# Three-wheel stand-on electric scooter, sold as a kit

**Who needs it**
- Hire operators in parks, resorts and large sites. They run their own fleets and pay for every repair.
- Their staff build, adjust and mend the machines with hand tools.

**Use**
- One standing rider of up to 100 kg, on asphalt, gravel and short grass.
- Top speed 25 km/h, rated motor power 1,050 W in total, 18 V supply.
- Ramps of 8 %.
- 80 minutes on a charge at an average of 15 km/h on level paths.
- Batteries are charged off the machine and swapped by hand without tools.

**Size and mass**
- At most 1,100 mm wide, for park gates, and 1,050 mm long.
- Turns round on a path 2.6 m wide.
- At least 75 mm clear under the lowest part.
- Folds to under 1,000 mm high for a van shelf.
- At most 40 kg, so that two people can load it.

**Safety and weather**
- Two independent brakes, one of which needs no battery.
- A broken control wire must stop the drive.
- IP54.

**Repair and adjustment**
- A bent or broken frame part can be replaced by itself.
- Riding position and handlebar can be set without extra parts.
- Tyres, tubes and hand controls are common cycle-trade sizes. Controls fit a 22.2 mm handlebar.

**Volume and cost**
- 3,000 machines a year.
- Works cost of at most EUR 1,300, for a selling price near EUR 2,600. Tooling must pay back within two years.

**Maker**
- A light-vehicle firm with machining, sheet metal, welding, painting and assembly. Its regular suppliers cover circuit boards, forgings, rubber, springs, castings, composites, tube bending, plastics, extrusions, stampings and wiring.

The designer's answer:

## What the rider does to the machine

With a 40 kg machine, 140 kg must climb 8 %. That takes 110 N for the slope and about 21 N for rolling. A 100 kg rider is 1,000 N, and I take 2.5 g for a bump. Each rear side then carries about 600 N standing and 1,500 N on a bump.

## A wide rear and one steered front wheel

The rider stands just ahead of the rear axle, so width there gives stability. The common centre of mass is about 1 m up and 125 mm ahead of the axle. At 960 mm overall the machine tips at about 0.36 g; at 700 mm it would tip at 0.26 g. I therefore use most of the gate's width.

One front wheel keeps the steering simple. A 615 mm wheelbase and 45 degrees of lock turn the outer rear tyre within a circle of about 2.3 m.

The tyre is the common 12 1/2 x 2 1/4, run at 18 psi for gravel. A single one at each rear side would need 121 cm2 of contact on a bump. Over its full 58 mm width that is a patch 208 mm long, so it sinks at least 39 mm of its 48 mm above the rim. With two tyres a side the same sum gives 9 mm, so there are five equal tyres.

## A frame that is replaced piece by piece

A welded frame in 40 x 40 x 2 steel tube is the obvious rival. Over this frame's 6.3 m it weighs 15 kg, against 10 kg for slotted 40 x 40 aluminium profile. That would put the machine at 39 kg, and one bent tube would scrap the whole frame. Profile needs no special tool, and its slots take screws anywhere.

Three 612 mm beams cross the platform. Two share each wheel's load: 750 N acting 256 mm outside the feet gives 192 N m, or 41 MPa at a section modulus of 4,650 mm3. That is below the fatigue strength of 6063-T6, about 70 MPa. Most connectors are PA6-GF30; those that hold a hinge or an axle directly are metal. The fork gussets are nylon too, yet the front wheel's whole load passes through them. Their strength, and the clamp that their screws lose by creep, must be worked out before release.

## Joints that hold a rider and still adjust

Two struts rise from the platform to the steering head. With the rider on the front decks, 1,000 N x 0.16 m and the platform's own weight put about 172 N m on the two lower hinges. That is 86 N m each, and 215 N m on a bump.

A plain friction clamp loses: 16 kN x 0.2 x 12.9 mm holds 41 N m. I use 24 face teeth, which lock every 15 degrees. At 215 N m the flanks carry 16.7 kN, about 75 MPa where A380 yields at about 160 MPa, and their 30 degree slope spreads the joint with 9.6 kN. The M8 bolt's 16 kN holds that. Two turns of the bolt free 2.5 mm, more than the 2.1 mm of tooth overlap.

Each lower hinge stands on a riser whose front M6 screw lies 48 mm from the rear edge. A full bump pulls that screw with 215 N m / 48 mm = 4.5 kN, and a stainless one, with its clamp of about 4 kN, would let the riser lift. I use a 10.9 screw. Tightened by 7 N m beyond the drag of its locking patch, it clamps with 7 N m / (0.2 x 6 mm) = 5.8 kN. Its head then presses on 44 mm2 of the rail's slot floor with about 130 MPa, below the 170 MPa at which 6063-T6 yields. All M6 x 35 cap screws are of this kind, so none can be mixed up.

The same hinge serves ten places: struts, head, column fold and handlebar. That makes 60,000 equal halves a year, which pays for a die-casting tool. Milling each from bar would work against the cost aim. A380 also keeps its clamp load where nylon would creep.

## Steering head

A 17 mm C45 spindle turns in two 6003 bearings 122 mm apart. A bump puts about 1,000 N on the front wheel and 2.1 kN on the lower bearing, below its static rating of about 3.25 kN. The steering axis leans 22 degrees and leaves 20 mm of trail. The bearing blocks are die-cast and only their seats, mounting faces and screw holes are machined. Their corners stop the fork at full lock.

## Drive without gears

One central motor would need a chain and a differential, both of which wear at the operator's expense. Three hub motors need 131 N x 0.1575 m / 3 = 6.9 N m each on the ramp. A direct-drive motor rated at 8 N m does that, and reaches 25 km/h at 421 rpm, which is 350 W. It can also brake.

The rear axles are 42CrMo4, held in two slit clamps each. With 1,500 N on the outer tyre, the 17 mm journal sees 93 N m at its shoulder, or 210 MPa. Quenched and tempered, the steel yields at about 750 MPa, but the shoulder's corner is drawn sharp, and its notch stress and fatigue are still to be calculated. The front axle has flats in closed steel dropouts, which take the motor's torque.

## Three small batteries

A single 18 V pack would have to deliver about 72 A at rated power. One pack per motor delivers 24 A, slides out by hand and fits in one palm. Each holds ten cells, 18 V and 6 Ah, so there are 324 Wh on board. A flat pack stops only its own wheel. Two packs hang under the struts and one lies on the spine.

Each controller's die-cast lid is also its heat sink. Motor leads run through the hollow axles. The run line is a closed loop through all three boards, and each needs its current to drive. The stop switch, or a broken core anywhere in the loop, therefore blocks the drive on all boards but leaves electric braking. Without the way back, a break between two controllers would stop only the wheels beyond it. The way back is a seventh core in the bus, which the other six surround within the same 3.5 mm.

## Brakes

The lever pulls a cable caliper on a 140 mm disc at the right rear, and its switch calls for electric braking on all wheels. The left rear needs its own disc, caliper, cable and lever too, and the right grip stub must grow to hold that lever.

## How the pieces are made

- **Profiles:** sawn, then tapped, drilled or both. The extruded 5 mm core is already the tap drill size for M6.
- **Nylon connectors, decks and rims:** injection moulded, with draft, thin walls and ribs. Steel sleeves in the rims take the clamp of the wheel screws.
- **Hinges, motor shells and blocks:** die-cast, with machining only at seats, faces and holes.
- **Dropouts and caliper bracket:** laser-cut, and the bracket is then bent; neither needs a tool of its own.
- **Axles and spindle:** turned.
- **Bought:** tyres, stators, magnet rings, bearings, cells, throttle, lever and caliper.

## Building and mending it

Slot nuts go in before the profile ends are closed. The platform comes first, then motors on their axles with their leads, struts, head, fork, column, the other cables, decks and packs. Cables have slack at each hinge, and a controller tub lifts off with its leads still in place.

The left fork leg comes off to change the front tyre. An inner rear tyre is slower: the axle must leave its clamps.

## Check against the brief

- **Rider, 100 kg:** the hinge tooth, riser and beam figures above hold. Not shown yet are the bending of the hinge's hollow ear, the pull on its foot screw, the strength and screw clamp of the fork gussets, and the fatigue of castings and axles. These sums come first; then the whole machine is to be tested.
- **Speed, power and voltage:** 25 km/h, 1,050 W and 18 V by rating; speed to be tested.
- **8 % ramp:** enough torque on asphalt, but to be tested. Gravel and short grass roll harder than the 21 N assumed; the drag there, and the motors' heat, have to be measured. The front wheel has only about 100 N on it there, and a rider standing wholly on the rear decks would lift it.
- **80 minutes:** about 117 W at the wheels and 60 % efficiency give some 100 minutes. To be tested.
- **Battery swap:** met; a sprung catch, no tools.
- **Width and length:** met, 960 and 930 mm in the normal riding position.
- **Turning:** met in the normal riding position, about 2.3 m. A longer setting needs more room.
- **Clearance:** met in the normal riding position, 87 mm under the brake disc with unloaded tyres. Missed if the head hinges alone are set one tooth further, with the fork reaching forward: the platform then dips by 14 degrees and leaves about 62 mm under the spine's front end. Struts set one tooth more upright leave only about 18 mm. Head hinges set one tooth the other way put the front tyre's contact about 5 mm ahead of the steering axis, so the wheel no longer straightens itself. Stops must keep both pairs of hinges from locking in any of these settings; their place, clear of the cables and the turning fork, has to be worked out.
- **Folded height:** met, about 840 mm.
- **Mass:** met, 34 kg estimated.
- **Two brakes:** missed in part. The disc needs no battery, but one lever works both brakes, so a broken lever loses both. Braking shifts weight forward and leaves about 350 N on the right rear side, so the disc gives at most 0.7 x 350 N = 245 N, about 1.75 m/s2, and pulls to the right. Electric braking is weak at speed, since each pack accepts only 8 A. It also fades out from 20.5 V, so freshly charged packs give almost none, and the second disc with its own lever has to make up for it.
- **Broken wire:** missed in part. A break at any point of the run line stops the drive of all three wheels; to be tested. A lost throttle signal counts as shut. For a broken brake-switch lead no stop is shown: that circuit must be changed so that a break in it stops the drive.
- **IP54:** to be tested. Motors and controllers are sealed. Open blades would let spray reach the battery contacts, so they stand in a 2 mm sponge pad. The pack's socket squeezes it to 1.2 mm, or to about 1.7 mm when the catch's play is taken up. The socket itself is glued into the pack's lid.
- **Frame repair:** met; every member unscrews.
- **Adjustment:** met by the column and handlebar hinges, in coarse 15 degree steps and with a key. With the stops, struts and head keep only their normal setting.
- **Common cycle sizes:** met, with 57-203 tyres and 22.2 mm grip stubs.
- **Cost and tooling payback:** not costed, so both stay open until parts, labour and tools are priced, which must precede release. Stock profile, one hinge for ten places and repeated connectors serve them; the second disc adds cost.

Two weak spots remain. At 25 km/h a bend tighter than about 14 m can tip the machine. For winding paths the operator therefore lowers the top speed to 20 or 15 km/h, with a selector on each controller board; at 15 km/h the limit is about 5 m. The controllers cannot catch a swerve, since 3 x 8 A x 18 V brake with only 62 N at 25 km/h; whether a damper can has to be tested. And a rider wholly over the rear axle lifts the front wheel at roughly 0.6 m/s2, so the controllers pull away at 0.55 m/s2 at most. With the ramp's 0.78 m/s2 the rear wheels must sit at least (0.78 + 0.55 - 0.6) / 9.81 x 1 m = 74 mm further back; track, hinge loads and turning circle then have to be worked out again.

The model that follows does not have the second brake, the brake switch's new circuit, the rear wheels' new place or the hinge stops yet. Until these are put right, and tested together with the speed setting, riser screws, run line and battery seals, and until the open sums and costs are worked out, we cannot release it to you.

design.py (build123d, millimetres) builds the pieces and their assembly, and ends with product, the parts list, where each made piece names the folder of its shop programs. Its other words: bodies: what moves as one, the first standing still; joins: how the copies of a body hold; joints: a tree, each at 0 in the pose drawn; stops: copies that meet at the end of a range; couples: gears, screws, belts and cables; rolls: how it runs on the floor; springs: their two ends; cables: drawn only; order: each copy with the way it comes from, and how far; show: about six seconds of the product at work; along: threaded on before the wire is fixed; carries: the load of its use; yearly: how many are made in a year; spec: the ratings, loads, sizes and flows of such a product; drives: what moves each axis; tools: tool points with their payload. Part 1 of 4:

FILE: design.py
"""A stand-on three-wheel electric scooter, bolted together from a kit of slotted profiles, nylon connectors and toothed hinges."""

import math
from collections import defaultdict
from contextlib import contextmanager
from functools import cache
from itertools import permutations

from build123d import *


# ---------------------------------------------------------------- sizes

DRAFT, PIN_DRAFT, CAST_DRAFT, WALL, STOCK, FACE_STOCK = 0.7, 0.55, 1.5, 3, 0.5, 0.8
M5_HOLE, M6_HOLE, M8_HOLE, M4_SINK, M6_SINK, M6_HEAD = 5.5, 6.6, 8.4, 9, 13.5, 11

# Slotted profile 40 x 40, slot 8
GRID, HALF, EDGE = 40, 20, 2
SLOT, MOUTH, LIP, CHAMBER, SLOT_DEPTH = 8.2, 11, 3.5, 21, 14
CORE, CORE_THREAD, VOID = 5, {6: 26, 8: 28}, 6.4
KEY, TAB = 7.6, 6
GATED = GRID - 0.2  # a connector is this wide across the side that carries its gate mark

# Lockable hinge
BASE, REACH, KNUCKLE, RING = 18, 36, 35, 10
EAR, EAR_FACE, SCREW_SEAT, BOLT_SEAT = 18.5, 6.4, 9, 11.2
TEETH, TOOTH_IN, TOOTH_OUT, TOOTH_FLANK, TOOTH_TIP, TOOTH_ROOT = 24, 9.5, 16.3, 30, 1.05, 1.35  # tip and root from the mean plane, at the outer end
BOLT_PITCH, BOLT_TURNS = 1.25, 2
LIFT = BOLT_PITCH * BOLT_TURNS

DIP, LOWER_BEND, UPPER_BEND, FOLD_BEND, BAR_SWEEP = 8, 45, 75, 30, 15
RAKE = UPPER_BEND - LOWER_BEND - DIP

# Platform: y runs forward and z up from the rear axle
BEAM, BEAM_Y, BEAM_UNDER = 612, 48, 26
FRONT_BEAM_Y = 160
RAIL_START, RAIL, SPINE_START, SPINE = -34, 230, -24, 350
SIDE_RAIL = FRONT_BEAM_Y + BEAM_Y - GRID
CAP, HEAD_CAP, CORNER_SEAT = 6, 18, 4
RISER, RISER_SIZE, RISER_SCREW, RISER_SEAT = 12.7, (38.1, 55), 20.5, 3.2
AXLE_BLOCK, AXLE_BLOCK_X, AXLE_BOSS, AXLE_FOOT = 26, (243, 297), 40, 6
GUARD, GUARD_D = 33, 40

# Decks
DECK_IN, DECK_OUT, DECK_WIDTH, DECK_TOP, DECK_SKIRT, DECK_RIM = 78, 354, 124, 19, 12, 5
KICK_X, KICK, KICK_R = 300, 25, 30
DECK_SCREW_X, DECK_RIB, DECK_SEAT = (125, 265), 2.4, 3.5
PAD, PAD_SUNK, DIMPLE, DIMPLE_PITCH = 3, 2, (17, 8), (41, 19)

# Struts, head, fork, column and bar: z runs along each from the hinge below it
SHORT_STRUT, LONG_STRUT, POST, COLUMN, CROSS_BAR = 80, 260, 164, 340, 80
HEAD_PLATE, PLATE_Z = 8, (58, 180)
STEER_Y, STEM_Y, LOCK, BLOCK = 60, 120, 45, 26
BLOCK_FLANGE, BLOCK_HEEL, BLOCK_SCREW_Z = (55, 7), 26, 6.5
LUG, LUG_BOSS, LUG_BACK, COLLAR, COLLAR_D, SLEEVE, SLEEVE_D = 24, 9, 8, 4, 30, 42, 32
STEM_END, STEM, LEG_TOP, LEG, LEG_X = -183, 440, -69, 320, 80
GUSSET_TOP, GUSSET_EDGE, GUSSET_TONGUE, GUSSET_BOLTS = 63, 7, 104, (-34, -89)
OFFSET, DROPOUT, DROPOUT_SEAT, DROPOUT_SCREWS = 40, 4.76, 4.5, (45, 85)
BAR_PLATE, BAR_PLATE_THICK, BAR_PLATE_THIN = (-44, 42), 14, 8
FLANGE, STUB, STUB_D = 9, 151.5, 22.2  # the stub is a 22.2 mm handlebar
STUB_FOOT, STUB_FOOT_D, STUB_FLATS = 5.8, 28.575, 24
GRIP, GRIP_D, GRIP_FLANGE, LEVER_CLAMP, THROTTLE_CASE, TWIST = 130, 34, 60, 14, 31, 113

# Wheels: tyre 12 1/2 x 2 1/4, ETRTO 57-203
TYRE_R, TYRE_WIDTH, BEAD_R, RIM_R, RIM_INSIDE, RIM_WIDTH, TREADS = 157.5, 58, 101.5, 109, 31, 38, 20
TRACK, SPOKES = 836, 12
RIM_FACE, RIM_PLATE, DRUM_R, RIM_SLEEVE = 13, 4.5, 74, 9

# Hub motor: z runs along the axle from the middle of the stator, toward the cover
MOTOR_FACE, SHELL_TOP, SHELL_R, PILOT_R, BOLT_R, LOBES = 20, 17, 60, 59, 66, 6
MAGNET_R, STATOR_R, STACK, COIL, STATOR_TEETH, MAGNETS = 56.5, 50, 24, 17, 27, 30
BEARING_BORE, BEARING_D, BEARING, BEARING_Z, HUB_END, HUB_LIP, SEAT_D = 17, 35, 10, 19, 32, 26, 22.225
HOUSING = BEARING_D - 0.01  # the seat of a 6003, M7
BEARING_FLOAT, CIRCLIP, CIRCLIP_GROOVE, SHELL_BOSS = 0.6, 1.5, (37, 1.6), 15.5  # circlip and groove to DIN 472, 35 x 1.5
SHAFT_SEAL, SHAFT_SEAL_D, SEAL_FLOOR, HUB_NOSE, HUB_NOSE_D = 3.175, 28.575, 32.8, 34, 32.9  # a lip seal 7/8 x 1 1/8 x 1/8 inch
AXLE_D, AXLE_BORE, JOURNAL, AXLE_START, AXLE_END, AXLE_FLAT = 25.4, 9, 16.98, 226, 57, 2.2
AXLE_THREAD, AXLE_PITCH, AXLE_FLATS, FRONT_AXLE_END, RELIEF = 16, 1.5, 14, 85, 13.8
KEY_SIZE, KEY_LENGTH, KEY_DEPTH, KEY_Z = 4, 16, 2.4, -7
WINDOW, WINDOW_LENGTH, WINDOW_Z = 8, 16, 7
HALL, HALL_R, HALL_ARC, HALL_PADS_R = 1, (25, 51), 96, 28.5
HALL_SENSOR, HALL_SENSOR_R, HALL_ANGLES = (1.5, 4, 3.2), 49.15, (-40, 0, 40)  # a TO-92S; three slots apart, they switch 120 electrical degrees apart
FRONT_MOTOR_X = RIM_FACE - RIM_PLATE - MOTOR_FACE
FORK_INSIDE = LEG_X - HALF - DROPOUT
NUT_SPACER, FRONT_SPACER = 6, FORK_INSIDE - FRONT_MOTOR_X - BEARING_Z - BEARING

# Disc brake: six-bolt mount, M5 on a 44 mm circle
DISC_D, DISC, DISC_PCD, DISC_BORE, DISC_CARRIER, DISC_CARRIER_D = 140, 1.8, 44, 33, 35, 53.975
PADS_R, PADS_ANGLE, CALIPER_FACE = 60, -40, -10
MOUNT_R, MOUNT_SPAN, MOUNT_ANGLE = (39.9, 78.1), 51, 8  # the International Standard rear mount: two M6, 51 apart
BRACKET, BRACKET_SCREWS, BRACKET_SHIFT = 3.04, (26, 104), 1

# Controller box: z runs away from the face that it hangs on
BOX, BOX_X, BOX_WALL, BOX_DRAFT = (128, 78, 58), 158, 2.5, 2
BOX_SCREW, FRONT_BOX_Z = (-38, 21), -125
PLATE, PLATE_LIP = 3, 6
PLATE_EAR_X, PLATE_POST, PLINTH, PLINTH_TOP = 20, (14, 29, 28), (6, 36, 22), 6  # the post's width, inner face and top
GASKET, GASKET_WIDTH, TUB_RIM, TUB_LUG, TUB_LUG_AT = 3, 4, 5, 3.5, (44, 44.5)  # the rim squeezes the gasket to 2
BOARD, BOARD_SIZE, BOARD_Z, BOARD_HOLES = 1.6, (118, 68), 8, (54, 28)
GROMMET, GROMMET_NECK, GROMMET_LIP, GROMMETS = 12, 10.5, 1.2, [(1, 0), (-1, 9), (-1, -9)]
SOCKETS = {"battery": (-22, 19), "throttle": (-34, -19.5), "brake": (-34, -9), "bus in": (-34, 2.5), "bus out": (-27.5, 2.5), "hall": (-17, -28)}
PHASE_X, PHASE_ROWS, FUSE_AT = 42, (-16, 0, 16), (-12, 18)

# Battery pack and dock: z runs away from the profile, and the pack slides in toward -y
PACK, PACK_R, PACK_WALL, PACK_AT, PACK_SHIFT = (76, 104), 8, 2.4, 158, 10
DOCK, DOCK_TOP, DOCK_HOOKS, DOCK_STOP = 4.5, 12.5, (-28, 28), -46
STRUT_SCREWS, SPINE_SCREWS = (12, 40), (-30, 26)
LID_TOP, LID_SEAM, PACK_BOTTOM, CELL, CELL_LENGTH, PLUG_X = 12.7, 19, 61, 18.4, 65, -14
CATCH, CATCH_APRON, CATCH_Y, CATCH_TRAVEL, DOCK_PANEL = (58, 11, 3.1), (46, 9, 1.6), -8, 4, (20, 35, 0.6)
CATCH_LUG_X, CATCH_SPRING, CATCH_SPRING_D, LEAD_IN = 18, 14, 2.3, (1.5, 4)
SPINE_PACK_Y = 270


# ---------------------------------------------------------------- sketches and features

def tan(degrees):
    return math.tan(math.radians(degrees))


def polar(radius, degrees):
    return radius * math.cos(math.radians(degrees)), radius * math.sin(math.radians(degrees))


def rect(width, height, radius=0, at=((0, 0),)):
    with BuildSketch() as s:
        with Locations(*at):
            RectangleRounded(width, height, radius) if radius else Rectangle(width, height)
    return s.sketch


def span(x0, x1, y0, y1, radius=0):
    return rect(abs(x1 - x0), abs(y1 - y0), radius, [((x0 + x1) / 2, (y0 + y1) / 2)])


def disc(diameter, at=((0, 0),)):
    with BuildSketch() as s:
        with Locations(*at):
            Circle(diameter / 2)
    return s.sketch


def oblong(width, length, y):
    with BuildSketch() as s:
        with Locations((0, y)):
            SlotOverall(length, width, rotation=90)
    return s.sketch


def hexagon(flats):
    with BuildSketch() as s:
        RegularPolygon(flats / 2, 6, major_radius=False)
    return s.sketch


def outline(points, radius=0):
    area = sum(a[0] * b[1] - a[1] * b[0] for a, b in zip(points, points[1:] + points[:1]))
    with BuildSketch() as s:
        Polygon(*(points if area > 0 else points[::-1]), align=None)
        if radius:
            fillet(s.vertices(), radius)
    return s.sketch


def both_sides(half):
    """The points of a half outline, and their mirror images about the y axis."""
    return half + [(-x, y) for x, y in half[::-1]]


def circle_of(radius, count, start=0):
    return [polar(radius, start + k * 360 / count) for k in range(count)]


ALONG_X, ALONG_Y = Plane.YZ, Plane.ZX  # sketches on them have the coordinates (y, z) and (z, x)


def pull(sketch, start, end, draft=0, mode=Mode.ADD, plane=Plane.XY):
    """Extrudes a sketch from start to end along the plane's normal; with draft it narrows toward the end."""
    way = plane.z_dir * (end - start)
    faces = [plane.offset(start).location * face for face in sketch.faces()]
    return extrude([f if f.normal_at().dot(way) > 0 else -f for f in faces], amount=abs(end - start), taper=draft, mode=mode)


def cut(sketch, start, end, draft=0, plane=Plane.XY):
    pull(sketch, start, end, draft, Mode.SUBTRACT, plane)


def pull_both(sketch, start, middle, end, draft=DRAFT, plane=Plane.XY):
    """Widest at the parting, and drafted away from it on both sides."""
    pull(sketch, middle, start, draft, plane=plane)
    pull(sketch, middle, end, draft, plane=plane)


def spin(points, mode=Mode.ADD, at=(Location(),)):
    """Revolves a section of (radius, z) points, or a sketch, about the z axis of each place."""
    section = outline(points) if isinstance(points, list) else points
    body = revolve([Plane.XZ.location * f for f in section.faces()], Axis.Z, mode=Mode.PRIVATE)
    add([place * body for place in at], mode=mode)


def sunk_section(depth, above=2):
    """A moulded M6 clearance hole with the countersink of ISO 10642."""
    head, neck = M6_SINK / 2, M6_HOLE / 2 + (depth - 3) * tan(PIN_DRAFT)
    return [(0, above), (head, above), (head, 0), (neck, neck - head), (M6_HOLE / 2, -depth), (0, -depth)]


def countersink(places, depth):
    spin(sunk_section(depth), Mode.SUBTRACT, places)


def screw_holes(places, start, end):
    """Moulded M6 clearance holes, narrowest at the end."""
    cut(disc(M6_HOLE + 2 * abs(end - start) * tan(PIN_DRAFT), places), start, end, PIN_DRAFT)


def tapped(places, thread, depth, drill, drill_depth):
    """Blind tapped holes, running down from each place to the point of the tap drill."""
    point = drill / 2 / tan(59)
    spin([(0, 1), (thread / 2, 1), (thread / 2, -depth), (drill / 2, -depth), (drill / 2, -drill_depth), (0, -drill_depth - point)], Mode.SUBTRACT, places)


def ring(inside, outside, z0, z1):
    with BuildPart() as p:
        spin([(inside / 2, z0), (outside / 2, z0), (outside / 2, z1), (inside / 2, z1)])
    return p.part


FLIP, HALF_TURN = Rot(180, 0, 0), Rot(0, 0, 180)
TO_RIGHT, TO_LEFT, TO_FRONT, TO_REAR = Rot(0, 90, 0), Rot(0, -90, 0), Rot(-90, 0, 0), Rot(90, 0, 0)  # where z points
SIDES = (-1, 1)
OUTWARD = {-1: TO_LEFT, 1: TO_RIGHT}


# ---------------------------------------------------------------- profiles

@cache
def profile_section():
    floor = HALF - SLOT_DEPTH
    slot = both_sides([(MOUTH / 2, HALF + 1), (MOUTH / 2, HALF - 0.8), (SLOT / 2, HALF - 0.8), (SLOT / 2, HALF - LIP), (CHAMBER / 2, HALF - LIP), (CHAMBER / 2, CHAMBER / 2 + 1.5), (floor - 1.5, floor)])
    void = HALF - 1.6 - VOID / 2
    with BuildSketch() as s:
        RectangleRounded(GRID, GRID, EDGE)
        with PolarLocations(0, 4):
            add(outline(slot), mode=Mode.SUBTRACT)
            add(rect(VOID - 0.6, VOID - 0.6, 1, [(void + 0.3, void + 0.3)]), mode=Mode.SUBTRACT)
        Circle(CORE / 2, mode=Mode.SUBTRACT)
    return s.sketch


# length, the thread in the core at each end (M8 under a hinge), and the cross holes, whose screw heads lie on the slot's floor
PROFILES = {
    "beam": (BEAM, (6, 6), []),
    "side_rail": (SIDE_RAIL, (6, 6), []),
    "rail": (RAIL, (6, 6), [y - RAIL_START for y in (RISER_SCREW, BEAM_Y, FRONT_BEAM_Y)]),
    "spine": (SPINE, (6, 6), [y - SPINE_START for y in (BEAM_Y, FRONT_BEAM_Y)]),
    "short_strut": (SHORT_STRUT, None, []),
    "long_strut": (LONG_STRUT, (8, 8), []),
    "post": (POST, (8, 6), []),
    "stem": (STEM, (6, 8), []),
    "fork_leg": (LEG, (6, 6), [-z for z in GUSSET_BOLTS]),
    "column": (COLUMN, (8, 6), []),
    "cross_bar": (CROSS_BAR, (8, 8), [CROSS_BAR / 2 - HALF, CROSS_BAR / 2 + HALF]),
}
TAP_DRILL = {3: 2.5, 4: 3.3, 5: 4.2, 6: 5, 8: 6.8}


def profile(name):
    length, threads, holes = PROFILES[name]
    with BuildPart() as p:
        pull(profile_section(), 0, length)
        if threads:
            for size, end in zip(threads, (FLIP, Pos(0, 0, length))):
                tapped([end], size, CORE_THREAD[size], TAP_DRILL[size], CORE_THREAD[size] + 3)
        else:
            cut(disc(M8_HOLE), 0, length)
        for z in holes:
            cut(disc(M6_HOLE, [(z, 0)]), -HALF, HALF, plane=ALONG_Y)
            cut(disc(M6_HEAD, [(z, 0)]), -HALF, SLOT_DEPTH - HALF, plane=ALONG_Y)
    return p.part


def make_beam():
    return profile("beam")


def make_side_rail():
    return profile("side_rail")


def make_rail():
    return profile("rail")


def make_spine():
    return profile("spine")


def make_short_strut():
    return profile("short_strut")


def make_long_strut():
    return profile("long_strut")


def make_post():
    return profile("post")


def make_stem():
    return profile("stem")


def make_fork_leg():
    return profile("fork_leg")


def make_column():
    return profile("column")


def make_cross_bar():
    return profile("cross_bar")


# ---------------------------------------------------------------- connectors

CELL_RIB, CELL_OUT, BOSS = 2.7, HALF - WALL, {6: 7.3, 8: 9.2}  # half the width of a screw's boss


def core_cells(depth, short=None, draft=DRAFT, screw=6):
    """Cores a connector out from its mounting face: eight cells round the screw's boss."""
    middle, size, between = (BOSS[screw] + CELL_OUT) / 2, CELL_OUT - BOSS[screw], 2 * (BOSS[screw] - CELL_RIB)
    for x, y in [(a, b) for a in (-1, 0, 1) for b in (-1, 0, 1) if a or b]:
        cell = rect(size if x else between, size if y else between, 0.8, [(x * middle, y * middle)])
        cut(cell, 0, short if short and (x, y) == (-1, 0) else depth, draft)


def slot_tab():
    """The tab that enters a slot of the profile and keeps the connector from turning."""
    pull(span(-KEY / 2, KEY / 2, -HALF + 0.3, -CELL_OUT - 0.1), 0, -TAB, DRAFT)


def tab_notch(x=0, z=0, way=1):
    """Room for the tab of the connector that is screwed against this one."""
    with BuildPart() as notch:
        pull(span(x - SLOT / 2, x + SLOT / 2, CELL_OUT - 0.5, HALF + 2), z, z + way * (TAB + 0.3), DRAFT)
    return notch.part


@cache
def tooth_gap(outer):
    """One groove of a Hirth coupling that faces +z: its flanks and its root meet the axis in the mean plane z = 0."""
    def section(r):
        root, top, half = -TOOTH_ROOT * r / TOOTH_OUT, (TOOTH_TIP + 0.1) * r / TOOTH_OUT, r * tan(90 / TEETH)
        return ALONG_X.offset(r).location * outline(both_sides([(half + z * tan(TOOTH_FLANK), z) for z in (root, top)])).face()
    return Solid.make_loft([section(r).outer_wire() for r in (TOOTH_IN - 1, outer)], ruled=True)


def face_teeth(place, outer, start=0):
    add([place * Rot(0, 0, start + k * 360 / TEETH) * tooth_gap(outer) for k in range(TEETH)], mode=Mode.SUBTRACT)


INNER_TIP, EAR_PARTING = TOOTH_TIP * TOOTH_IN / TOOTH_OUT, 8

# Cores that rise from the foot make the ear a box: (y, width, top)
EAR_CORE, EAR_CORES, CHANNEL, CHANNEL_END = (10.2, 15), [(-12.2, 4.6, 33), (0, 7, 25.5), (12.2, 4.6, 33)], 13.7, 7.7


def make_hinge_half():
    r, bevel, pad = KNUCKLE / 2, 3, 0.5
    with BuildSketch() as ear:
        add(span(-r + 0.5, r - 0.5, BASE - 1, REACH))
        add(disc(KNUCKLE, [(0, REACH)]))
    with BuildPart() as p:
        pull_both(outline(both_sides([(HALF, 0), (HALF, BASE - bevel), (HALF - bevel, BASE)])), -HALF, EAR_PARTING, HALF, 1, ALONG_X)
        cut(rect(2 * GRID, 2 * GRID), -1, pad)
        pull(rect(GRID - 2 * pad, GRID - 2 * pad), pad, 0)
        pull_both(ear.sketch, EAR_FACE, EAR_PARTING, EAR, CAST_DRAFT, ALONG_X)
        mean = Pos(RING / 2, 0, REACH) * TO_LEFT
        spin([(TOOTH_IN, INNER_TIP), (TOOTH_OUT, TOOTH_TIP), (TOOTH_OUT, RING / 2 - EAR_FACE), (TOOTH_IN, RING / 2 - EAR_FACE)], at=[mean])
        face_teeth(mean, TOOTH_OUT + 0.3)
        cut(disc(4, [(y, REACH + z) for y, z in circle_of(12.3, 6, 30)[:3]]), EAR, BOLT_SEAT, 3, ALONG_X)
        cut(Pos(0, REACH) * hexagon(13.7), EAR, BOLT_SEAT, CAST_DRAFT, ALONG_X)  # for an M8 nut, or the head of an M8 cap screw
        cut(disc(M8_HOLE + 0.3, [(0, REACH)]), BOLT_SEAT, EAR_FACE, CAST_DRAFT, ALONG_X)
        # a channel for the head of the foot's M8 screw, or for the flats of its nut
        cut(span(-CHANNEL / 2, CHANNEL / 2, SCREW_SEAT - 0.25, BASE + 0.6), -HALF, CHANNEL_END, 0.5, ALONG_X)
        cut(disc(CHANNEL - 0.5), BASE + 0.3, REACH + r)  # that head passes through the tips of eight teeth
        core_cells(BASE - 3.5, SCREW_SEAT - 3.5, 2, 8)
        for y, width, top in EAR_CORES:
            taper, (x0, x1) = (top - BASE + 4) * tan(2), EAR_CORE
            loft([Pos(0, y, z) * span(x0 + less, x1 - less, less - width / 2, width / 2 - less, 1.2) for z, less in ((BASE - 4, 0), (top, taper))], ruled=True, mode=Mode.SUBTRACT)
        cut(disc(M8_HOLE + 0.6), 0, SCREW_SEAT, 1.75)
        cut(disc(M8_HOLE + 1.4), 0, 1, 45)
        slot_tab()
        add(tab_notch(), mode=Mode.SUBTRACT)
    return p.part


RING_R, RING_BAND = KNUCKLE / 2 + 0.2, (TOOTH_OUT + 0.2, EAR_FACE - 0.3)  # the band's inner radius and half its width


def make_lock_ring():
    """Its smooth band covers the teeth on both sides."""
    mean, web, (inside, edge) = RING / 2, WALL / 2, RING_BAND
    lean = edge * tan(CAST_DRAFT)
    half = [(M8_HOLE / 2 + 0.1, web), (TOOTH_IN - 2 * lean, web), (TOOTH_IN, mean + INNER_TIP), (TOOTH_OUT, mean + TOOTH_TIP), (inside, mean + TOOTH_TIP), (inside, edge), (RING_R - lean, edge)]
    with BuildPart() as p:
        spin(half + [(RING_R, 0)] + [(r, -z) for r, z in half[::-1]])
        for side in (Location(), FLIP):
            face_teeth(side * Pos(0, 0, mean), TOOTH_OUT + 0.1, 180 / TEETH)
    return p.part


SPLICE_ROOF, PEG_D, PEG, PEG_PLAY, PEG_AT = 3.5, 6, 3, 0.3, (BOSS[8] + CELL_OUT) / 2
PEGS, PEG_HOLES = ([(side * PEG_AT, way * side * PEG_AT) for side in SIDES] for way in SIDES)


def make_splice_block():
    """Two lie top to top: the pegs of each stand in the holes of the other, and keep the strut from twisting."""
    tip = PEG_D / 2 - (PEG - 0.5) * tan(2)
    with BuildPart() as p:
        pull(rect(GRID, GATED, EDGE), 0, BASE, CAST_DRAFT)
        spin([(0, 0), (PEG_D / 2, 0), (tip, PEG - 0.5), (tip - 0.5, PEG), (0, PEG)], at=[Pos(x, y, BASE) for x, y in PEGS])
        core_cells(BASE - SPLICE_ROOF, draft=2, screw=8)
        cut(disc(PEG_D + PEG_PLAY, PEG_HOLES), BASE, BASE - SPLICE_ROOF, 2)
        cut(disc(M8_HOLE + 2 * BASE * tan(2)), BASE, 0, 2)
        cut(span(-5, 5, -HALF - 1, -CELL_OUT), BASE, BASE - 1.5, 2)
        slot_tab()
    return p.part


def make_end_cap():
    with BuildPart() as p:
        pull(rect(GRID, GATED, EDGE), 0, CAP, DRAFT)
        chamfer(p.edges().group_by(Axis.Z)[-1], 0.8)
        core_cells(CAP - WALL)
        countersink([Pos(0, 0, CAP)], CAP)
        slot_tab()
    return p.part


def stub_foot(play):
    """The foot of a grip stub, whose two flats keep it from turning."""
    return disc(STUB_FOOT_D + play) & rect(GRID, STUB_FLATS + play)


def make_stub_flange():
    """A cover that keys the stub's foot to the hinge's tab; the foot itself stands on the hinge."""
    with BuildPart() as p:
        pull(rect(GRID, GRID, EDGE), 0, FLANGE, DRAFT)
        chamfer(p.edges().group_by(Axis.Z)[-1], 1.5)
        with BuildSketch() as pockets:
            add(rect(2 * CELL_OUT + 1, 2 * CELL_OUT + 1, 1))
            add([stub_foot(4), rect(GRID, 12), rect(2, GRID), span(-6, 6, 0, HALF)], mode=Mode.SUBTRACT)
        cut(pockets.sketch, 0, FLANGE - WALL, DRAFT)
        cut(stub_foot(0.5), 0, STUB_FOOT + 0.2, DRAFT)
        cut(disc(STUB_D + 1), 0, FLANGE, DRAFT)
        add(tab_notch(), mode=Mode.SUBTRACT)
    return p.part


def make_corner_block():
    """Screwed to the end of a beam; a second screw crosses it into the side rail."""
    inside, boss = HALF - 4.3, 17
    with BuildSketch() as pockets:
        add(rect(2 * (HALF - WALL), 2 * inside, 1))
        add(disc(boss), mode=Mode.SUBTRACT)
        add([rect(GRID, 2.4), rect(2.4, GRID, at=[(side * 6.2, 0) for side in SIDES])], mode=Mode.SUBTRACT)
    with BuildPart() as p:
        pull(rect(GATED, GRID, EDGE), 0, GRID, 0.5)
        chamfer(p.edges().group_by(Axis.Z)[-1], 1.5)
        cut(pockets.sketch, 0, GRID - WALL, 0.5)
        cut(disc(M6_HEAD + 0.6), GRID, CORNER_SEAT, 0.5)
        cut(disc(M6_HOLE), 0, CORNER_SEAT)
        countersink([Pos(0, -HALF + 0.2, HALF) * TO_REAR], GRID)
        slot_tab()
    return p.part


CLAMP_IN, CLAMP_OUT = GRID + 0.5, GRID + 6.6
CLAMP_FOOT = (SPINE_START + BEAM_Y - 4.3, SPINE_START + BEAM_Y)
CLAMP_SLOT, CLAMP_SLOTS = (2.5, 7), [(-GRID - 13, side * 6) for side in SIDES]


def make_centre_clamp():
    """A sleeve round the rear beam, whose foot is screwed to the end of the spine."""
    with BuildPart() as p:
        pull_both(rect(CLAMP_OUT, CLAMP_OUT, 3), -HALF + 0.1, 0, HALF - 0.1, 0.5, ALONG_X)
        pull_both(span(*CLAMP_FOOT, -HALF - 0.5, -HALF - GRID), -HALF + 0.1, 0, HALF - 0.1, 0.5, ALONG_X)
        for side in SIDES:
            cut(rect(CLAMP_IN + 0.35, CLAMP_IN + 0.35, 1), side * HALF, 0, 0.5, ALONG_X)
        for side in SIDES:  # a pair of ribs keys into the beam's slot
            pull_both(span(-HALF - 1.5, -CELL_OUT, side * KEY / 2, side * (KEY / 2 - 2.2)), -HALF - 4, 0, HALF + 4, 0.5, ALONG_X)
        countersink([Pos(0, CLAMP_FOOT[0], -GRID) * TO_REAR], 5)
        cut(rect(*CLAMP_SLOT, 1, CLAMP_SLOTS), CLAMP_FOOT[0], CLAMP_FOOT[1], 1, ALONG_Y)
        cut(rect(1, 1.4, at=[(0, CLAMP_OUT / 2)]), -HALF, HALF, plane=ALONG_X)  # the seam across its top
    return p.part


def make_head_cap():
    """A block across the two posts, with honeycomb cells and a boss over each core."""
    pitch, rib = GRID / 3, 2.2
    middle_row = [(k * pitch, 0) for k in range(-4, 5) if abs(k) != 3]
    outer_rows = [((k + 0.5) * pitch, side * polar(pitch, 60)[1]) for k in range(-4, 4) for side in SIDES]
    with BuildSketch() as cells:
        with Locations(*middle_row, *outer_rows):
            RegularPolygon((pitch - rib) / 2, 6, major_radius=False, rotation=30)
        add(rect(12, 9, at=[(a * 54, b * 12.9) for a in SIDES for b in SIDES]))
        add(rect(3 * GRID - 2 * WALL, GRID - 2 * WALL), mode=Mode.INTERSECT)
    with BuildPart() as p:
        pull(rect(3 * GRID, GRID, EDGE), HEAD_CAP, 0, DRAFT)
        cut(cells.sketch, HEAD_CAP, WALL, DRAFT)
        countersink([Pos(side * GRID, 0, HEAD_CAP) for side in SIDES], HEAD_CAP)
    return p.part


RISER_REAR, RISER_FRONT = ([(0, side * RISER_SCREW)] for side in SIDES)


def make_hinge_riser():
    """Carries a lower hinge on its rail; the hinge's tab stands in the rear counterbore. The rider's weight lifts the front end, whose screw comes up through the rail."""
    with BuildPart() as p:
        pull(rect(*RISER_SIZE), 0, RISER)
        cut(disc(M6_HEAD, RISER_REAR), RISER, RISER_SEAT)
        cut(disc(M6_HOLE, RISER_REAR), 0, RISER_SEAT)
        cut(disc(6, RISER_FRONT), 0, RISER)  # M6
        cut(disc(8), 0, RISER)  # M8 for the hinge's foot
    return p.part


def make_head_plate():
    screws = [(x, 0) for x in (-GRID, 0, GRID)]
    with BuildSketch() as pockets:
        add(rect(3 * GRID - 2 * WALL, GRID - 2 * WALL, 1))
        add([disc(14, screws), rect(3 * GRID, 2.4), rect(2.4, GRID, at=[(k * HALF, 0) for k in range(-2, 3)])], mode=Mode.SUBTRACT)
    with BuildPart() as p:
        pull(rect(3 * GRID, GRID, EDGE), 0, HEAD_PLATE, DRAFT)
        chamfer(p.edges().group_by(Axis.Z)[-1], 1.2)
        cut(pockets.sketch, 0, HEAD_PLATE - 3.5, DRAFT)
        countersink([Pos(x, y, HEAD_PLATE) for x, y in screws], HEAD_PLATE)
    return p.part


def make_bar_plate():
    """Ties a column profile to the cross bar; y runs up the column from its top."""
    low, high = BAR_PLATE
    side = [(low, 0), (high, 0), (high, BAR_PLATE_THIN), (high - 12, BAR_PLATE_THICK), (4, BAR_PLATE_THICK), (-3, BAR_PLATE_THIN), (low + 3, BAR_PLATE_THIN), (low, BAR_PLATE_THIN - 3)]
    with BuildSketch() as pockets:
        add(span(-CELL_OUT, CELL_OUT, low + 4, high - WALL, 1))
        add([disc(14, [(0, -HALF), (0, HALF)]), rect(2.4, 3 * GRID), rect(GRID, 2.4, at=[(0, -HALF), (0, 0), (0, HALF)])], mode=Mode.SUBTRACT)
    with BuildPart() as hollow:
        pull(pockets.sketch, 0, BAR_PLATE_THICK, DRAFT)
        pull(outline([(y, z - 3.3 if z else -1) for y, z in side]), -GRID, GRID, mode=Mode.INTERSECT, plane=ALONG_X)
    with BuildPart() as p:
        pull(span(-HALF + 0.2, HALF - 0.2, low, high, EDGE), 0, BAR_PLATE_THICK, 1)
        pull(outline(side), -GRID, GRID, mode=Mode.INTERSECT, plane=ALONG_X)
        for edge in SIDES:
            cut(outline([(BAR_PLATE_THICK + 1, edge * (HALF - 4)), (BAR_PLATE_THICK + 1, edge * HALF), (BAR_PLATE_THICK - 3, edge * HALF)]), low, high, plane=ALONG_Y)
        add(hollow.part, mode=Mode.SUBTRACT)
        cut(disc(6, [(0, -8)]), BAR_PLATE_THIN, BAR_PLATE_THIN - 1.2, 10)
        countersink([Pos(0, -HALF, BAR_PLATE_THIN)], BAR_PLATE_THIN)
        countersink([Pos(0, HALF, BAR_PLATE_THICK)], BAR_PLATE_THICK)
        pull(span(-KEY / 2, KEY / 2, low - 20, low + 3.5), 0, -3, DRAFT)
    return p.part


GUSSET_SCREW, GUSSET_LEG = 30, LEG_X - GRID


def make_fork_gusset():
    """Joins a fork leg to the stem: z runs outward from the stem's side, and x down from the top of the leg."""
    out = GUSSET_LEG + HALF
    side = [(0, -GUSSET_TOP), (2, -GUSSET_TOP), (out, -GUSSET_EDGE), (out, 0), (HALF, 0), (HALF, GUSSET_TONGUE), (0, GUSSET_TONGUE)]
    slope = [(-1, -GUSSET_TOP + 1), (out - WALL, -GUSSET_EDGE + 1.2), (out - WALL, -WALL), (HALF - WALL, -WALL), (HALF - WALL, GUSSET_TONGUE), (-1, GUSSET_TONGUE)]
    bolts = [(-z, 0) for z in GUSSET_BOLTS]
    with BuildSketch() as pockets:
        add([span(-GUSSET_TOP + 8, -3.8, -CELL_OUT, CELL_OUT, 1), span(-1, GUSSET_TONGUE - WALL, -CELL_OUT, CELL_OUT, 1)])
        add([disc(13, bolts), disc(17, [(-GUSSET_SCREW, 0)]), rect(3 * GUSSET_TONGUE, 3), rect(3, GRID, at=[(-GUSSET_SCREW, 0), *bolts])], mode=Mode.SUBTRACT)
    with BuildPart() as hollow:
        pull(pockets.sketch, 0, out, 0.5)
        pull(outline(slope), -GRID, GRID, mode=Mode.INTERSECT, plane=ALONG_Y)
    with BuildPart() as p:
        pull(span(-GUSSET_TOP, GUSSET_TONGUE, -HALF, HALF, EDGE), 0, HALF, 0.5)
        pull(span(-GUSSET_TOP, 0.17, -HALF, HALF), 0, out, 0.5)
        pull(outline(side), -GRID, GRID, mode=Mode.INTERSECT, plane=ALONG_Y)
        add(hollow.part, mode=Mode.SUBTRACT)
        screw_holes(bolts, HALF, 0)
        cut(disc(M6_HOLE, [(-GUSSET_SCREW, 0)]), 0, HALF)
        cut(disc(M6_HEAD + 0.4, [(-GUSSET_SCREW, 0)]), out, 4, 0.5)
        pull(span(46, 77, -KEY / 2, KEY / 2), HALF, HALF + 2, DRAFT)  # keys into the leg's slot
    return p.part


CLIP, CLIP_ARCH, CLIP_WIDTH = 3, (7, 19.5, 6), 14


def clip_tunnel():
    near, far, high = CLIP_ARCH
    with BuildPart() as tunnel:
        pull(span(-CLIP_WIDTH, CLIP_WIDTH, near + 0.4, far), 0, high, 2)
    return tunnel.part


def make_cable_clip():
    near, far, high = CLIP_ARCH
    with BuildPart() as p:
        pull(span(-CLIP_WIDTH / 2, CLIP_WIDTH / 2, -7, far + 2.2, 2), 0, CLIP, DRAFT)
        pull(span(-CLIP_WIDTH / 2 + 0.1, CLIP_WIDTH / 2 - 0.1, near - 1.6, far + 2.1, 1), CLIP, high + 2.2, 2)
        add(clip_tunnel(), mode=Mode.SUBTRACT)
        cut(disc(M6_HOLE), 0, CLIP)
    return p.part


def make_axle_guard():
    r = GUARD_D / 2
    with BuildPart() as p:
        spin([(r - 2, 0), (r, 0), (r - 0.5, GUARD - 1), (r - 1.5, GUARD), (AXLE_D / 2 - 0.2, GUARD), (AXLE_D / 2 - 0.2, GUARD - 2.5), (AXLE_D / 2 + 0.4, GUARD - 3), (r - 2.5, GUARD - 3)])
    return p.part


# ---------------------------------------------------------------- steering

BLOCK_SEAT = BEARING / 2
BLOCK_REAR, BLOCK_SHOULDER, BLOCK_NOSE, BLOCK_PAD, BLOCK_THREAD = -STEER_Y - HALF, HALF - STEER_Y, 24, HALF + EDGE, (15, 18)


def cored(d, depth):
    """The tapered lead that a pin of the die leaves for a drill, as (radius, z)."""
    return [(0, 1), (d / 2, 1), (d / 2 - depth * tan(CAST_DRAFT), -depth), (0, -depth)]


TAIL_CORE = cored(4.7, BLOCK_THREAD[1])


def bearing_block_casting():
    """Its flange lies on the front of both posts, with a long heel on the side to which the wheel's thrust tips it; its corners stop the stem at full lock."""
    (wide, thick), rear, tail, corner, half = BLOCK_FLANGE, BLOCK_REAR - FACE_STOCK, HALF - 0.3, 42, BLOCK / 2
    flank, front = (STEM_Y - STEER_Y - HALF) / math.cos(math.radians(LOCK)), BLOCK_SHOULDER + 0.5
    winged = outline(both_sides([(tail, rear), (tail, front), (corner, front), (corner, flank - corner), (flank - BLOCK_NOSE, BLOCK_NOSE)]))
    with BuildSketch() as ribs:
        add([disc(BEARING_D + 8), rect(3, 4 * GRID), span(-2 * GRID, 2 * GRID, front, BLOCK_SHOULDER + thick), rect(4 * GRID, 3, at=[(0, -8)]), span(-GRID, GRID, 6, GRID)])
    with BuildPart() as p:
        for plan, end, floor in ((winged, -half, -3.5), (span(-tail, tail, rear, 0), half, 0.5)):
            with BuildSketch(mode=Mode.PRIVATE) as pockets:
                offset(plan, -3.5)
                add(ribs.sketch, mode=Mode.SUBTRACT)
                add([face for face in pockets.faces() if face.area < 30], mode=Mode.SUBTRACT)
                fillet(pockets.vertices(), 1.5)
            pull(plan, 0, end, CAST_DRAFT)
            cut(pockets.sketch, end, floor, 3)
        pull(disc(BEARING_D + 8), 0, half, CAST_DRAFT)
        for side in SIDES:
            cut(outline([(side * x, y) for x, y in ((21.5, 8), (38.5, 8), (38.5, 13), (31, 20.5), (10, 20.5))], 1), -half, -3.5, 3)
            pull_both(span(side * (tail - 2), side * wide, front, BLOCK_SHOULDER + thick), -BLOCK_HEEL, 0, half, 1)
            pull_both(span(side * BLOCK_PAD, side * wide, BLOCK_SHOULDER - FACE_STOCK, front + 2), -BLOCK_HEEL, 0, half, 1)
        pull(disc(12), BLOCK_REAR + 1, BLOCK_REAR + 22, plane=ALONG_Y)
        spin(TAIL_CORE, Mode.SUBTRACT, [Pos(0, BLOCK_REAR, 0) * TO_REAR])
        cut(disc(BEARING_D - STOCK), half, STOCK - BLOCK_SEAT, 2)
        cut(disc(BEARING_D), -half, -BLOCK_SEAT - WALL, 3)
        cut(disc(HUB_LIP + 0.6), -half, STOCK - BLOCK_SEAT, 3)
    return p.part


def make_bearing_block():
    with BuildPart() as p:
        add(bearing_block_casting())
        spin([(0, -BLOCK_SEAT), (HOUSING / 2, -BLOCK_SEAT), (HOUSING / 2, BLOCK / 2 - 0.5), (HOUSING / 2 + 0.5, BLOCK / 2), (0, BLOCK / 2)], Mode.SUBTRACT)
        cut(rect(2 * GRID, GRID), BLOCK_REAR, BLOCK_REAR - 2, plane=ALONG_Y)
        cut(rect(2 * GRID, GRID, at=[(0, side * (BLOCK_PAD - 1 + HALF)) for side in SIDES]), BLOCK_SHOULDER, BLOCK_SHOULDER - 2, plane=ALONG_Y)
        cut(disc(M6_HOLE, [(BLOCK_SCREW_Z, side * GRID) for side in SIDES]), BLOCK_SHOULDER, BLOCK_SHOULDER + BLOCK_FLANGE[1], plane=ALONG_Y)
        tapped([Pos(0, BLOCK_REAR, 0) * TO_REAR], 6, BLOCK_THREAD[0], 5, BLOCK_THREAD[1])
    return p.part


LUG_FACE, LUG_EYE, LUG_WAIST, LUG_SCREW_Z = STEM_Y - STEER_Y - HALF, 27, 15, 10


def steering_lug_casting():
    """An eye for the spindle on a plate for the stem."""
    back = LUG_FACE - LUG_BACK
    with BuildPart() as p:
        pull(span(-GRID + 1, GRID - 1, LUG_FACE - 6, LUG_FACE + FACE_STOCK, 1.5), LUG, 0, 1.2)
        pull(outline(both_sides([(LUG_EYE / 2 - 1.5, -4), (GRID - 2, back + 3)])), LUG, LUG - 4, CAST_DRAFT)
        pull(span(-2.5, 2.5, LUG_EYE / 2 - 2, back + 4), LUG, 1, CAST_DRAFT)
        pull(disc(LUG_EYE), LUG, 0, CAST_DRAFT)
        pull(disc(SEAT_D + 0.5), LUG, LUG + LUG_BOSS, CAST_DRAFT)
        cut(disc(BEARING_BORE - 0.4), LUG + LUG_BOSS, LUG_WAIST, CAST_DRAFT)
        cut(disc(BEARING_BORE - 0.6), 0, LUG_WAIST, CAST_DRAFT)
    return p.part


LUG_SEAT, LUG_MOUTH = LUG_FACE - 5.8, BEARING_BORE + 1.5


def make_steering_lug():
    screws = [(LUG_SCREW_Z, side * HALF) for side in SIDES]
    with BuildPart() as p:
        add(steering_lug_casting())
        cut(rect(3 * GRID, 3 * GRID), LUG_FACE, LUG_FACE + 2, plane=ALONG_Y)
        cut(disc(BEARING_BORE), 0, LUG + LUG_BOSS)
        cut(disc(LUG_MOUTH), LUG + LUG_BOSS, LUG + LUG_BOSS - 1, 45)  # leads the spindle in
        cut(disc(M6_HOLE, screws), LUG_FACE - 8, LUG_FACE, plane=ALONG_Y)
    return p.part


SPINDLE_START = PLATE_Z[0] - BLOCK_SEAT - LUG_BOSS - LUG
SPINDLE = PLATE_Z[1] + BLOCK_SEAT + LUG_BOSS + SLEEVE - SPINDLE_START - 1
SPINDLE_TUBE, TOP_SPACER = PLATE_Z[1] - PLATE_Z[0] - BEARING - 2 * LUG_BOSS - LUG - COLLAR, LUG_BOSS + SLEEVE
SPINDLE_THREAD = (20, 24)


def make_spindle():
    r = JOURNAL / 2
    with BuildPart() as p:
        spin([(0, 0), (r - 0.8, 0), (r, 0.8), (r, SPINDLE - 0.8), (r - 0.8, SPINDLE), (0, SPINDLE)])
        tapped([FLIP, Pos(0, 0, SPINDLE)], 8, SPINDLE_THREAD[0], 6.8, SPINDLE_THREAD[1])
    return p.part


SPACER_D, SPACER_BORE = 22.225, 17.2


def make_spindle_tube():
    return ring(SPACER_BORE, SPACER_D, 0, SPINDLE_TUBE)


def make_top_spacer():
    return ring(SPACER_BORE, SPACER_D, 0, TOP_SPACER)


SLEEVE_BORE = SPACER_D + 0.1  # the sleeve only dresses the top spacer: the spindle's screws clamp nothing but metal
COLLAR_SIDE = [(SPACER_D / 2, 0), (SPACER_D / 2, LUG_BOSS), (COLLAR_D / 2, LUG_BOSS), (COLLAR_D / 2, LUG_BOSS + COLLAR - 1), (COLLAR_D / 2 - 1, LUG_BOSS + COLLAR)]


def make_dust_collar():
    with BuildPart() as p:
        spin([(SPACER_BORE / 2, 0), *COLLAR_SIDE, (SPACER_BORE / 2, LUG_BOSS + COLLAR)])
    return p.part


def make_top_sleeve():
    top, r, bore = SLEEVE - 0.3, SLEEVE_D / 2, SLEEVE_BORE / 2
    with BuildPart() as windows:
        for side in SIDES:
            for z0, z1 in ((3, 17), (20, SLEEVE - 9), (SLEEVE - 6, SLEEVE - 3)):
                pull(rect(z1 - z0, 11.4, 1, [((z0 + z1) / 2, x) for x in (-7, 7)]), side * r, side * 1.2, DRAFT, plane=ALONG_Y)
        cut(disc(SLEEVE_BORE + 4.4), 0, top)
    with BuildPart() as p:
        spin([(bore, 0), (r, 0), (r, top - 0.8), (r - 0.8, top), (bore + top * tan(PIN_DRAFT), top)])
        add(windows.part, mode=Mode.SUBTRACT)
    return p.part


AXLE_Y = STEER_Y + OFFSET - STEM_Y
DROPOUT_OUTLINE = [(-18, -17, 10), (22, -17, 10), (HALF - AXLE_Y - 3, 24, 10), (HALF - AXLE_Y - 3, DROPOUT_SCREWS[1] + 14, 6), (-AXLE_Y - 17, DROPOUT_SCREWS[1] + 14, 6), (-AXLE_Y - 17, 44, 10), (-18, 18, 10)]


def rounded(corners):
    """An outline from (x, y, radius) corners."""
    with BuildSketch() as s:
        add(outline([c[:2] for c in corners]))
        for x, y, radius in corners:
            if radius:
                fillet(s.vertices().sort_by_distance((x, y, 0))[0], radius)
    return s.sketch


def make_dropout():
    with BuildPart() as p:
        pull(rounded(DROPOUT_OUTLINE), 0, DROPOUT)
        cut(disc(M6_HOLE, [(-AXLE_Y, y) for y in DROPOUT_SCREWS]), 0, DROPOUT)
        cut(disc(BEARING_BORE + 0.2) & rect(AXLE_FLATS + 0.2, GRID), 0, DROPOUT)  # a closed eye keeps the wheel, and its flats take the motor's torque
    return p.part


# ---------------------------------------------------------------- decks

def deck_plan(inset=0):
    y = DECK_WIDTH / 2
    half = [(DECK_IN, y - 36), (DECK_IN + 20, y), (DECK_OUT - 24, y), (DECK_OUT, y - 34)]
    plan = outline(half + [(x, -v) for x, v in half[::-1]], 26)
    return offset(plan, -inset, mode=Mode.PRIVATE) if inset else plan


@cache
def under_deck(depth):
    """All that lies lower than this depth under the deck's rim, which turns up at its outer end."""
    z, x, end = DECK_TOP - depth, KICK_X + depth * tan(KICK / 2), DECK_OUT + 20
    side = [(-10, DECK_IN - 20, 0), (z, DECK_IN - 20, 0), (z, x, KICK_R + depth), (z + (end - x) * tan(KICK), end, 0), (-10, end, 0)]
    with BuildPart() as p:
        pull(rounded(side), -DECK_WIDTH, DECK_WIDTH, plane=ALONG_Y)
    return p.part


def deck_layer(sketch, top, bottom=None, draft=0):
    with BuildPart() as p:
        pull(sketch, 0, 60, draft)
        add(under_deck(top), mode=Mode.INTERSECT)
        if bottom is not None:
            add(under_deck(bottom), mode=Mode.SUBTRACT)
    return p.part


DECK_SCREWS = [(x, y) for x in DECK_SCREW_X for y in (-BEAM_Y, 0, BEAM_Y)]


def make_deck():
    under, cell = PAD_SUNK + WALL, ((DECK_SCREW_X[1] - DECK_SCREW_X[0]) / 5, BEAM_Y / 2)
    first, last, side = DECK_SCREW_X[0] - cell[0], DECK_SCREW_X[1] + cell[0], BEAM_Y + DECK_RIB / 2
    with BuildSketch() as pockets:
        with Locations(((first + last) / 2, 0)), GridLocations(*cell, 7, 4):
            Rectangle(cell[0] - DECK_RIB, cell[1] - DECK_RIB)
    with BuildPart() as ribs:
        pull(span(first - DECK_RIB / 2, last + DECK_RIB / 2, -side, side), DECK_TOP - under, 0, DRAFT)
        cut(pockets.sketch, 0, DECK_TOP - under, 0.5)
        pull(disc(17, DECK_SCREWS), DECK_TOP - under, 0, DRAFT)
    with BuildPart() as kick_ribs:
        pull(rect(DECK_OUT - last - 2, DECK_RIB + 0.6, at=[((DECK_OUT + last - 2) / 2, y) for y in (-cell[1], 0, cell[1])]), 45, 0, 0.5)
        add(under_deck(under - 1), mode=Mode.INTERSECT)
        add(under_deck(DECK_SKIRT - 1), mode=Mode.SUBTRACT)
    with BuildPart() as p:
        add(deck_layer(deck_plan(), 0, DECK_SKIRT, 1))
        add(deck_layer(deck_plan(DECK_RIM), -5, PAD_SUNK), mode=Mode.SUBTRACT)
        add(deck_layer(deck_plan(WALL), under, draft=1), mode=Mode.SUBTRACT)
        add([ribs.part, kick_ribs.part])
        cut(disc(M6_HEAD + 0.6, DECK_SCREWS), DECK_TOP - PAD_SUNK, DECK_SEAT, DRAFT)
        cut(disc(M6_HOLE, DECK_SCREWS), 0, DECK_SEAT)
    return p.part


def make_deck_pad():
    pitch, row = DIMPLE_PITCH
    first = DECK_IN + 25
    dimples = [(first + k * pitch / 2, j * row) for j in range(-2, 3) for k in range(10)
               if (abs(j) == 1 and k in (2, 4, 6, 8)) or (j == 0 and k in (0, 3, 5, 7, 9)) or (abs(j) == 2 and k % 2)]
    top = DECK_TOP - PAD_SUNK + PAD
    with BuildPart() as p:
        add(deck_layer(deck_plan(DECK_RIM + 0.2), PAD_SUNK - PAD, PAD_SUNK))
        cut(rect(*DIMPLE, DIMPLE[1] / 2 - 0.5, dimples), top + 1, top - 1.8)
        cut(disc(5.5, DECK_SCREWS), top + 1, top - PAD - 1)  # a key reaches the deck's screws through these
    return p.part


# ---------------------------------------------------------------- wheels and motors

WHEEL_BOLTS = circle_of(BOLT_R, LOBES)
WELL_R, VALVE_D, VALVE_R = BEAD_R - 3.5, 8.5, 87

def make_rim():
    inside, half, wall = RIM_INSIDE / 2, RIM_WIDTH / 2, 3.5
    barrel = [(WELL_R, 4), (BEAD_R, 8), (BEAD_R, inside), (RIM_R - 0.8, inside + 0.5), (RIM_R, inside + 1.3), (RIM_R, half - 0.8), (RIM_R - 0.8, half), (BEAD_R - wall + 1.2, half), (BEAD_R - wall + 0.2, half - 1),
              (BEAD_R - wall, 9.5), (WELL_R - wall + 0.1, 5.5)]
    plate, drum = RIM_FACE - RIM_PLATE, half - 4
    with BuildPart() as p:
        spin(barrel + [(WELL_R - wall, 0)] + [(r, -z) for r, z in barrel[::-1]])
        spin([(PILOT_R + 0.2, plate), (DRUM_R - 0.3, plate), (DRUM_R, -drum), (DRUM_R + WALL - 0.3, -drum), (DRUM_R + WALL, 0), (DRUM_R + WALL - 0.3, drum), (DRUM_R, drum), (DRUM_R - 0.1, RIM_FACE), (PILOT_R + 0.3, RIM_FACE)])
        with BuildPart(mode=Mode.PRIVATE) as spoke:
            pull_both(span(DRUM_R + 1, BEAD_R - 2, -1.75, 1.75), -half, 0, half)
            pull(outline([(z * s, r) for s, r, z in ((1, DRUM_R, drum - 0.5), (1, BEAD_R - 2, half - 1.5), (1, BEAD_R - 2, 9), (1, WELL_R - 2, 5),
                                                      (-1, WELL_R - 2, 5), (-1, BEAD_R - 2, 9), (-1, BEAD_R - 2, half - 1.5), (-1, DRUM_R, drum - 0.5))]), -5, 5, mode=Mode.INTERSECT, plane=ALONG_Y)
        with PolarLocations(0, SPOKES, 180 / SPOKES):
            add(spoke.part)
        cut(disc(RIM_SLEEVE - 0.08, WHEEL_BOLTS), plate, RIM_FACE)  # steel sleeves take the clamp of the bolts
        cut(disc(VALVE_D), WELL_R - 6, WELL_R + 1, plane=ALONG_X)
    return p.part


def air_section(inset):
    """The room inside a tyre, which its tube fills."""
    centre, half = TYRE_R - TYRE_WIDTH / 2, RIM_INSIDE / 2 - 4 - inset
    with BuildSketch() as s:
        add(disc(TYRE_WIDTH - 7 - 2 * inset, [(centre, 0)]))
        add(span(0, RIM_R + 3.5 + inset, -GRID, GRID), mode=Mode.SUBTRACT)
        add(span(BEAD_R + inset, centre, -half, half))
    return s.sketch


def make_tyre():
    r, inside = TYRE_WIDTH / 2, RIM_INSIDE / 2
    centre = TYRE_R - r

    def section(depth):
        with BuildSketch() as s:
            add(disc(2 * (r - depth), [(centre, 0)]))
            add(span(0, RIM_R + 0.2, -GRID, GRID), mode=Mode.SUBTRACT)
        return s.sketch

    with BuildSketch() as carcass:
        add([section(0), span(BEAD_R, RIM_R + 1, -inside, inside)])
        add([air_section(0), span(BEAD_R - 1, centre, 4 - inside, inside - 4)], mode=Mode.SUBTRACT)
        add(rect(4, 1.6, at=[(TYRE_R + 0.6, side * 3.3) for side in SIDES]), mode=Mode.SUBTRACT)
    with BuildSketch() as sweep:
        with BuildLine():
            ThreePointArc((0, 7), (9, 13), (26, 26))
            Line((26, 26), (22, 26))
            ThreePointArc((22, 26), (6, 13.5), (-4, 7))
            Line((-4, 7), (0, 7))
        make_face()
    with BuildPart() as groove:
        pull(sweep.sketch, centre + 8, TYRE_R + 1, plane=ALONG_X)
        spin(section(1.5), Mode.SUBTRACT)
    pair = [groove.part, Rot(0, 0, 180 / TREADS) * mirror(groove.part, Plane.XY)]
    with BuildPart() as p:
        spin(carcass.sketch)
        add([Rot(0, 0, k * 360 / TREADS) * g for k in range(TREADS) for g in pair], mode=Mode.SUBTRACT)
    return p.part


def make_inner_tube():
    with BuildPart() as p:
        spin(air_section(0.05))
        pull(disc(7.7), VALVE_R, BEAD_R + 0.9, plane=ALONG_X)  # a Schrader valve, angled so that a pump reaches it from the side
        pull(disc(8, [(VALVE_R, 0)]), 4.5, -RIM_WIDTH / 2)
        spin(air_section(1), Mode.SUBTRACT)
        cut(disc(2.5), VALVE_R, BEAD_R + 2, plane=ALONG_X)
        cut(disc(3, [(VALVE_R, 0)]), 2, -RIM_WIDTH / 2)
    return p.part


MOTOR_WALL, BOSS_R, DISC_THREAD = (21, 24), 22, (9.5, 11.5)
DISC_BOLTS, COVER_SCREWS, COVER_THREAD = circle_of(DISC_PCD / 2, 6), circle_of(BOLT_R, 3, 30), (8.5, 10.5)


def lobed(radius, lobes, lobe):
    """A circle with round lobes for screws."""
    with BuildSketch() as s:
        add([disc(2 * radius), disc(lobe, lobes)])
        reach = math.hypot(*lobes[0])
        if reach > radius:
            with PolarLocations((reach + radius - 2) / 2, len(lobes), math.degrees(math.atan2(*lobes[0][::-1]))):
                Rectangle(reach - radius + 2, lobe)
    return s.sketch


def hub_ribs(way):
    with BuildSketch() as ribs:
        with PolarLocations((BOSS_R + PILOT_R - 5) / 2, LOBES, 180 / LOBES):
            Rectangle(PILOT_R - BOSS_R - 1, 3)
    pull(ribs.sketch, way * MOTOR_WALL[1], way * (MOTOR_WALL[1] + 2.5), 5)


def motor_shell_casting():
    inner, outer = MOTOR_WALL
    top, seat = SHELL_TOP + STOCK, BEARING_Z + BEARING
    with BuildPart() as p:
        pull(lobed(SHELL_R + 0.5, WHEEL_BOLTS, 12), top, -MOTOR_FACE, 0.9)
        pull(lobed(SHELL_R - 1, COVER_SCREWS, 9), top, top - 14, CAST_DRAFT)
        pull(disc(2 * PILOT_R), -MOTOR_FACE, -outer, 2)
        spin([(0, top), (MAGNET_R - 0.3, top), (MAGNET_R - 1.1, STOCK - STACK / 2), (MAGNET_R - 2.2, STOCK - STACK / 2), (MAGNET_R - 2.6, 1.5 - inner), (MAGNET_R - 4, -inner), (0, -inner)], Mode.SUBTRACT)
        pull_both(lobed(BOSS_R, DISC_BOLTS, 9.4), -HUB_END - STOCK, -inner - 1, -SHELL_BOSS, 2)
        pull(disc(HUB_NOSE_D + 2 * STOCK), -HUB_END, -HUB_NOSE, 2)
        hub_ribs(-1)
        cut(disc(BEARING_D - STOCK), -SHELL_BOSS, STOCK - seat, 2.5)
        cut(disc(SHAFT_SEAL_D - 2 * STOCK), STOCK - seat, STOCK - SEAL_FLOOR, 2.5)
        cut(disc(HUB_LIP), -HUB_NOSE, STOCK - SEAL_FLOOR, 3)
        cut(disc(6.5, WHEEL_BOLTS), top, -1, CAST_DRAFT)
        cut(disc(6.5, WHEEL_BOLTS), -MOTOR_FACE, -1, CAST_DRAFT)
    return p.part


def seat_section(d, mouth, floor):
    """A bored seat with its lead-in, as (radius, z)."""
    return [(d / 2 + 0.5, mouth), (d / 2, mouth + math.copysign(0.5, floor - mouth)), (d / 2, floor)]


def bore_seats(seats):
    for seat in seats:
        spin([(0, seat[0][1]), *seat, (0, seat[-1][1])], Mode.SUBTRACT)


# The shell's bearing locates the wheel, between its shoulder and a circlip; the cover's seat is deeper than its bearing.
SEAL_BORE = SHAFT_SEAL_D - 0.075
SHELL_BORES = [seat_section(2 * MAGNET_R, SHELL_TOP, -STACK / 2), seat_section(HOUSING, -SHELL_BOSS, -BEARING_Z - BEARING), seat_section(SEAL_BORE, -BEARING_Z - BEARING, -SEAL_FLOOR)]
COVER_BORES = [seat_section(HOUSING, BEARING_Z - 1, BEARING_Z + BEARING + BEARING_FLOAT), seat_section(SEAL_BORE, BEARING_Z + BEARING + BEARING_FLOAT, SEAL_FLOOR)]
DISC_PILOT = [(HUB_NOSE_D / 2 - 0.4, -HUB_NOSE), (HUB_NOSE_D / 2, 0.4 - HUB_NOSE), (HUB_NOSE_D / 2, -HUB_END)]


def make_motor_shell():
    groove, width = CIRCLIP_GROOVE
    with BuildPart() as p:
        add(motor_shell_casting())
        cut(disc(4 * SHELL_R), SHELL_TOP, SHELL_TOP + 1)
        bore_seats(SHELL_BORES)
        cut(disc(groove), -BEARING_Z, width - BEARING_Z)
        spin([*DISC_PILOT, (GRID, -HUB_END), (GRID, -HUB_NOSE)], Mode.SUBTRACT)
        tapped([Pos(x, y, -HUB_END) * FLIP for x, y in DISC_BOLTS], 5, DISC_THREAD[0], 4.2, DISC_THREAD[1])
        tapped([Pos(x, y, SHELL_TOP) for x, y in COVER_SCREWS], 4, COVER_THREAD[0], 3.3, COVER_THREAD[1])
    return p.part


SPIGOT_R, SPIGOT_Z, SEAL_Z, SEAL_GROOVE = MAGNET_R - 0.03, STACK / 2 + 0.3, 14.8, (2, 1.15)
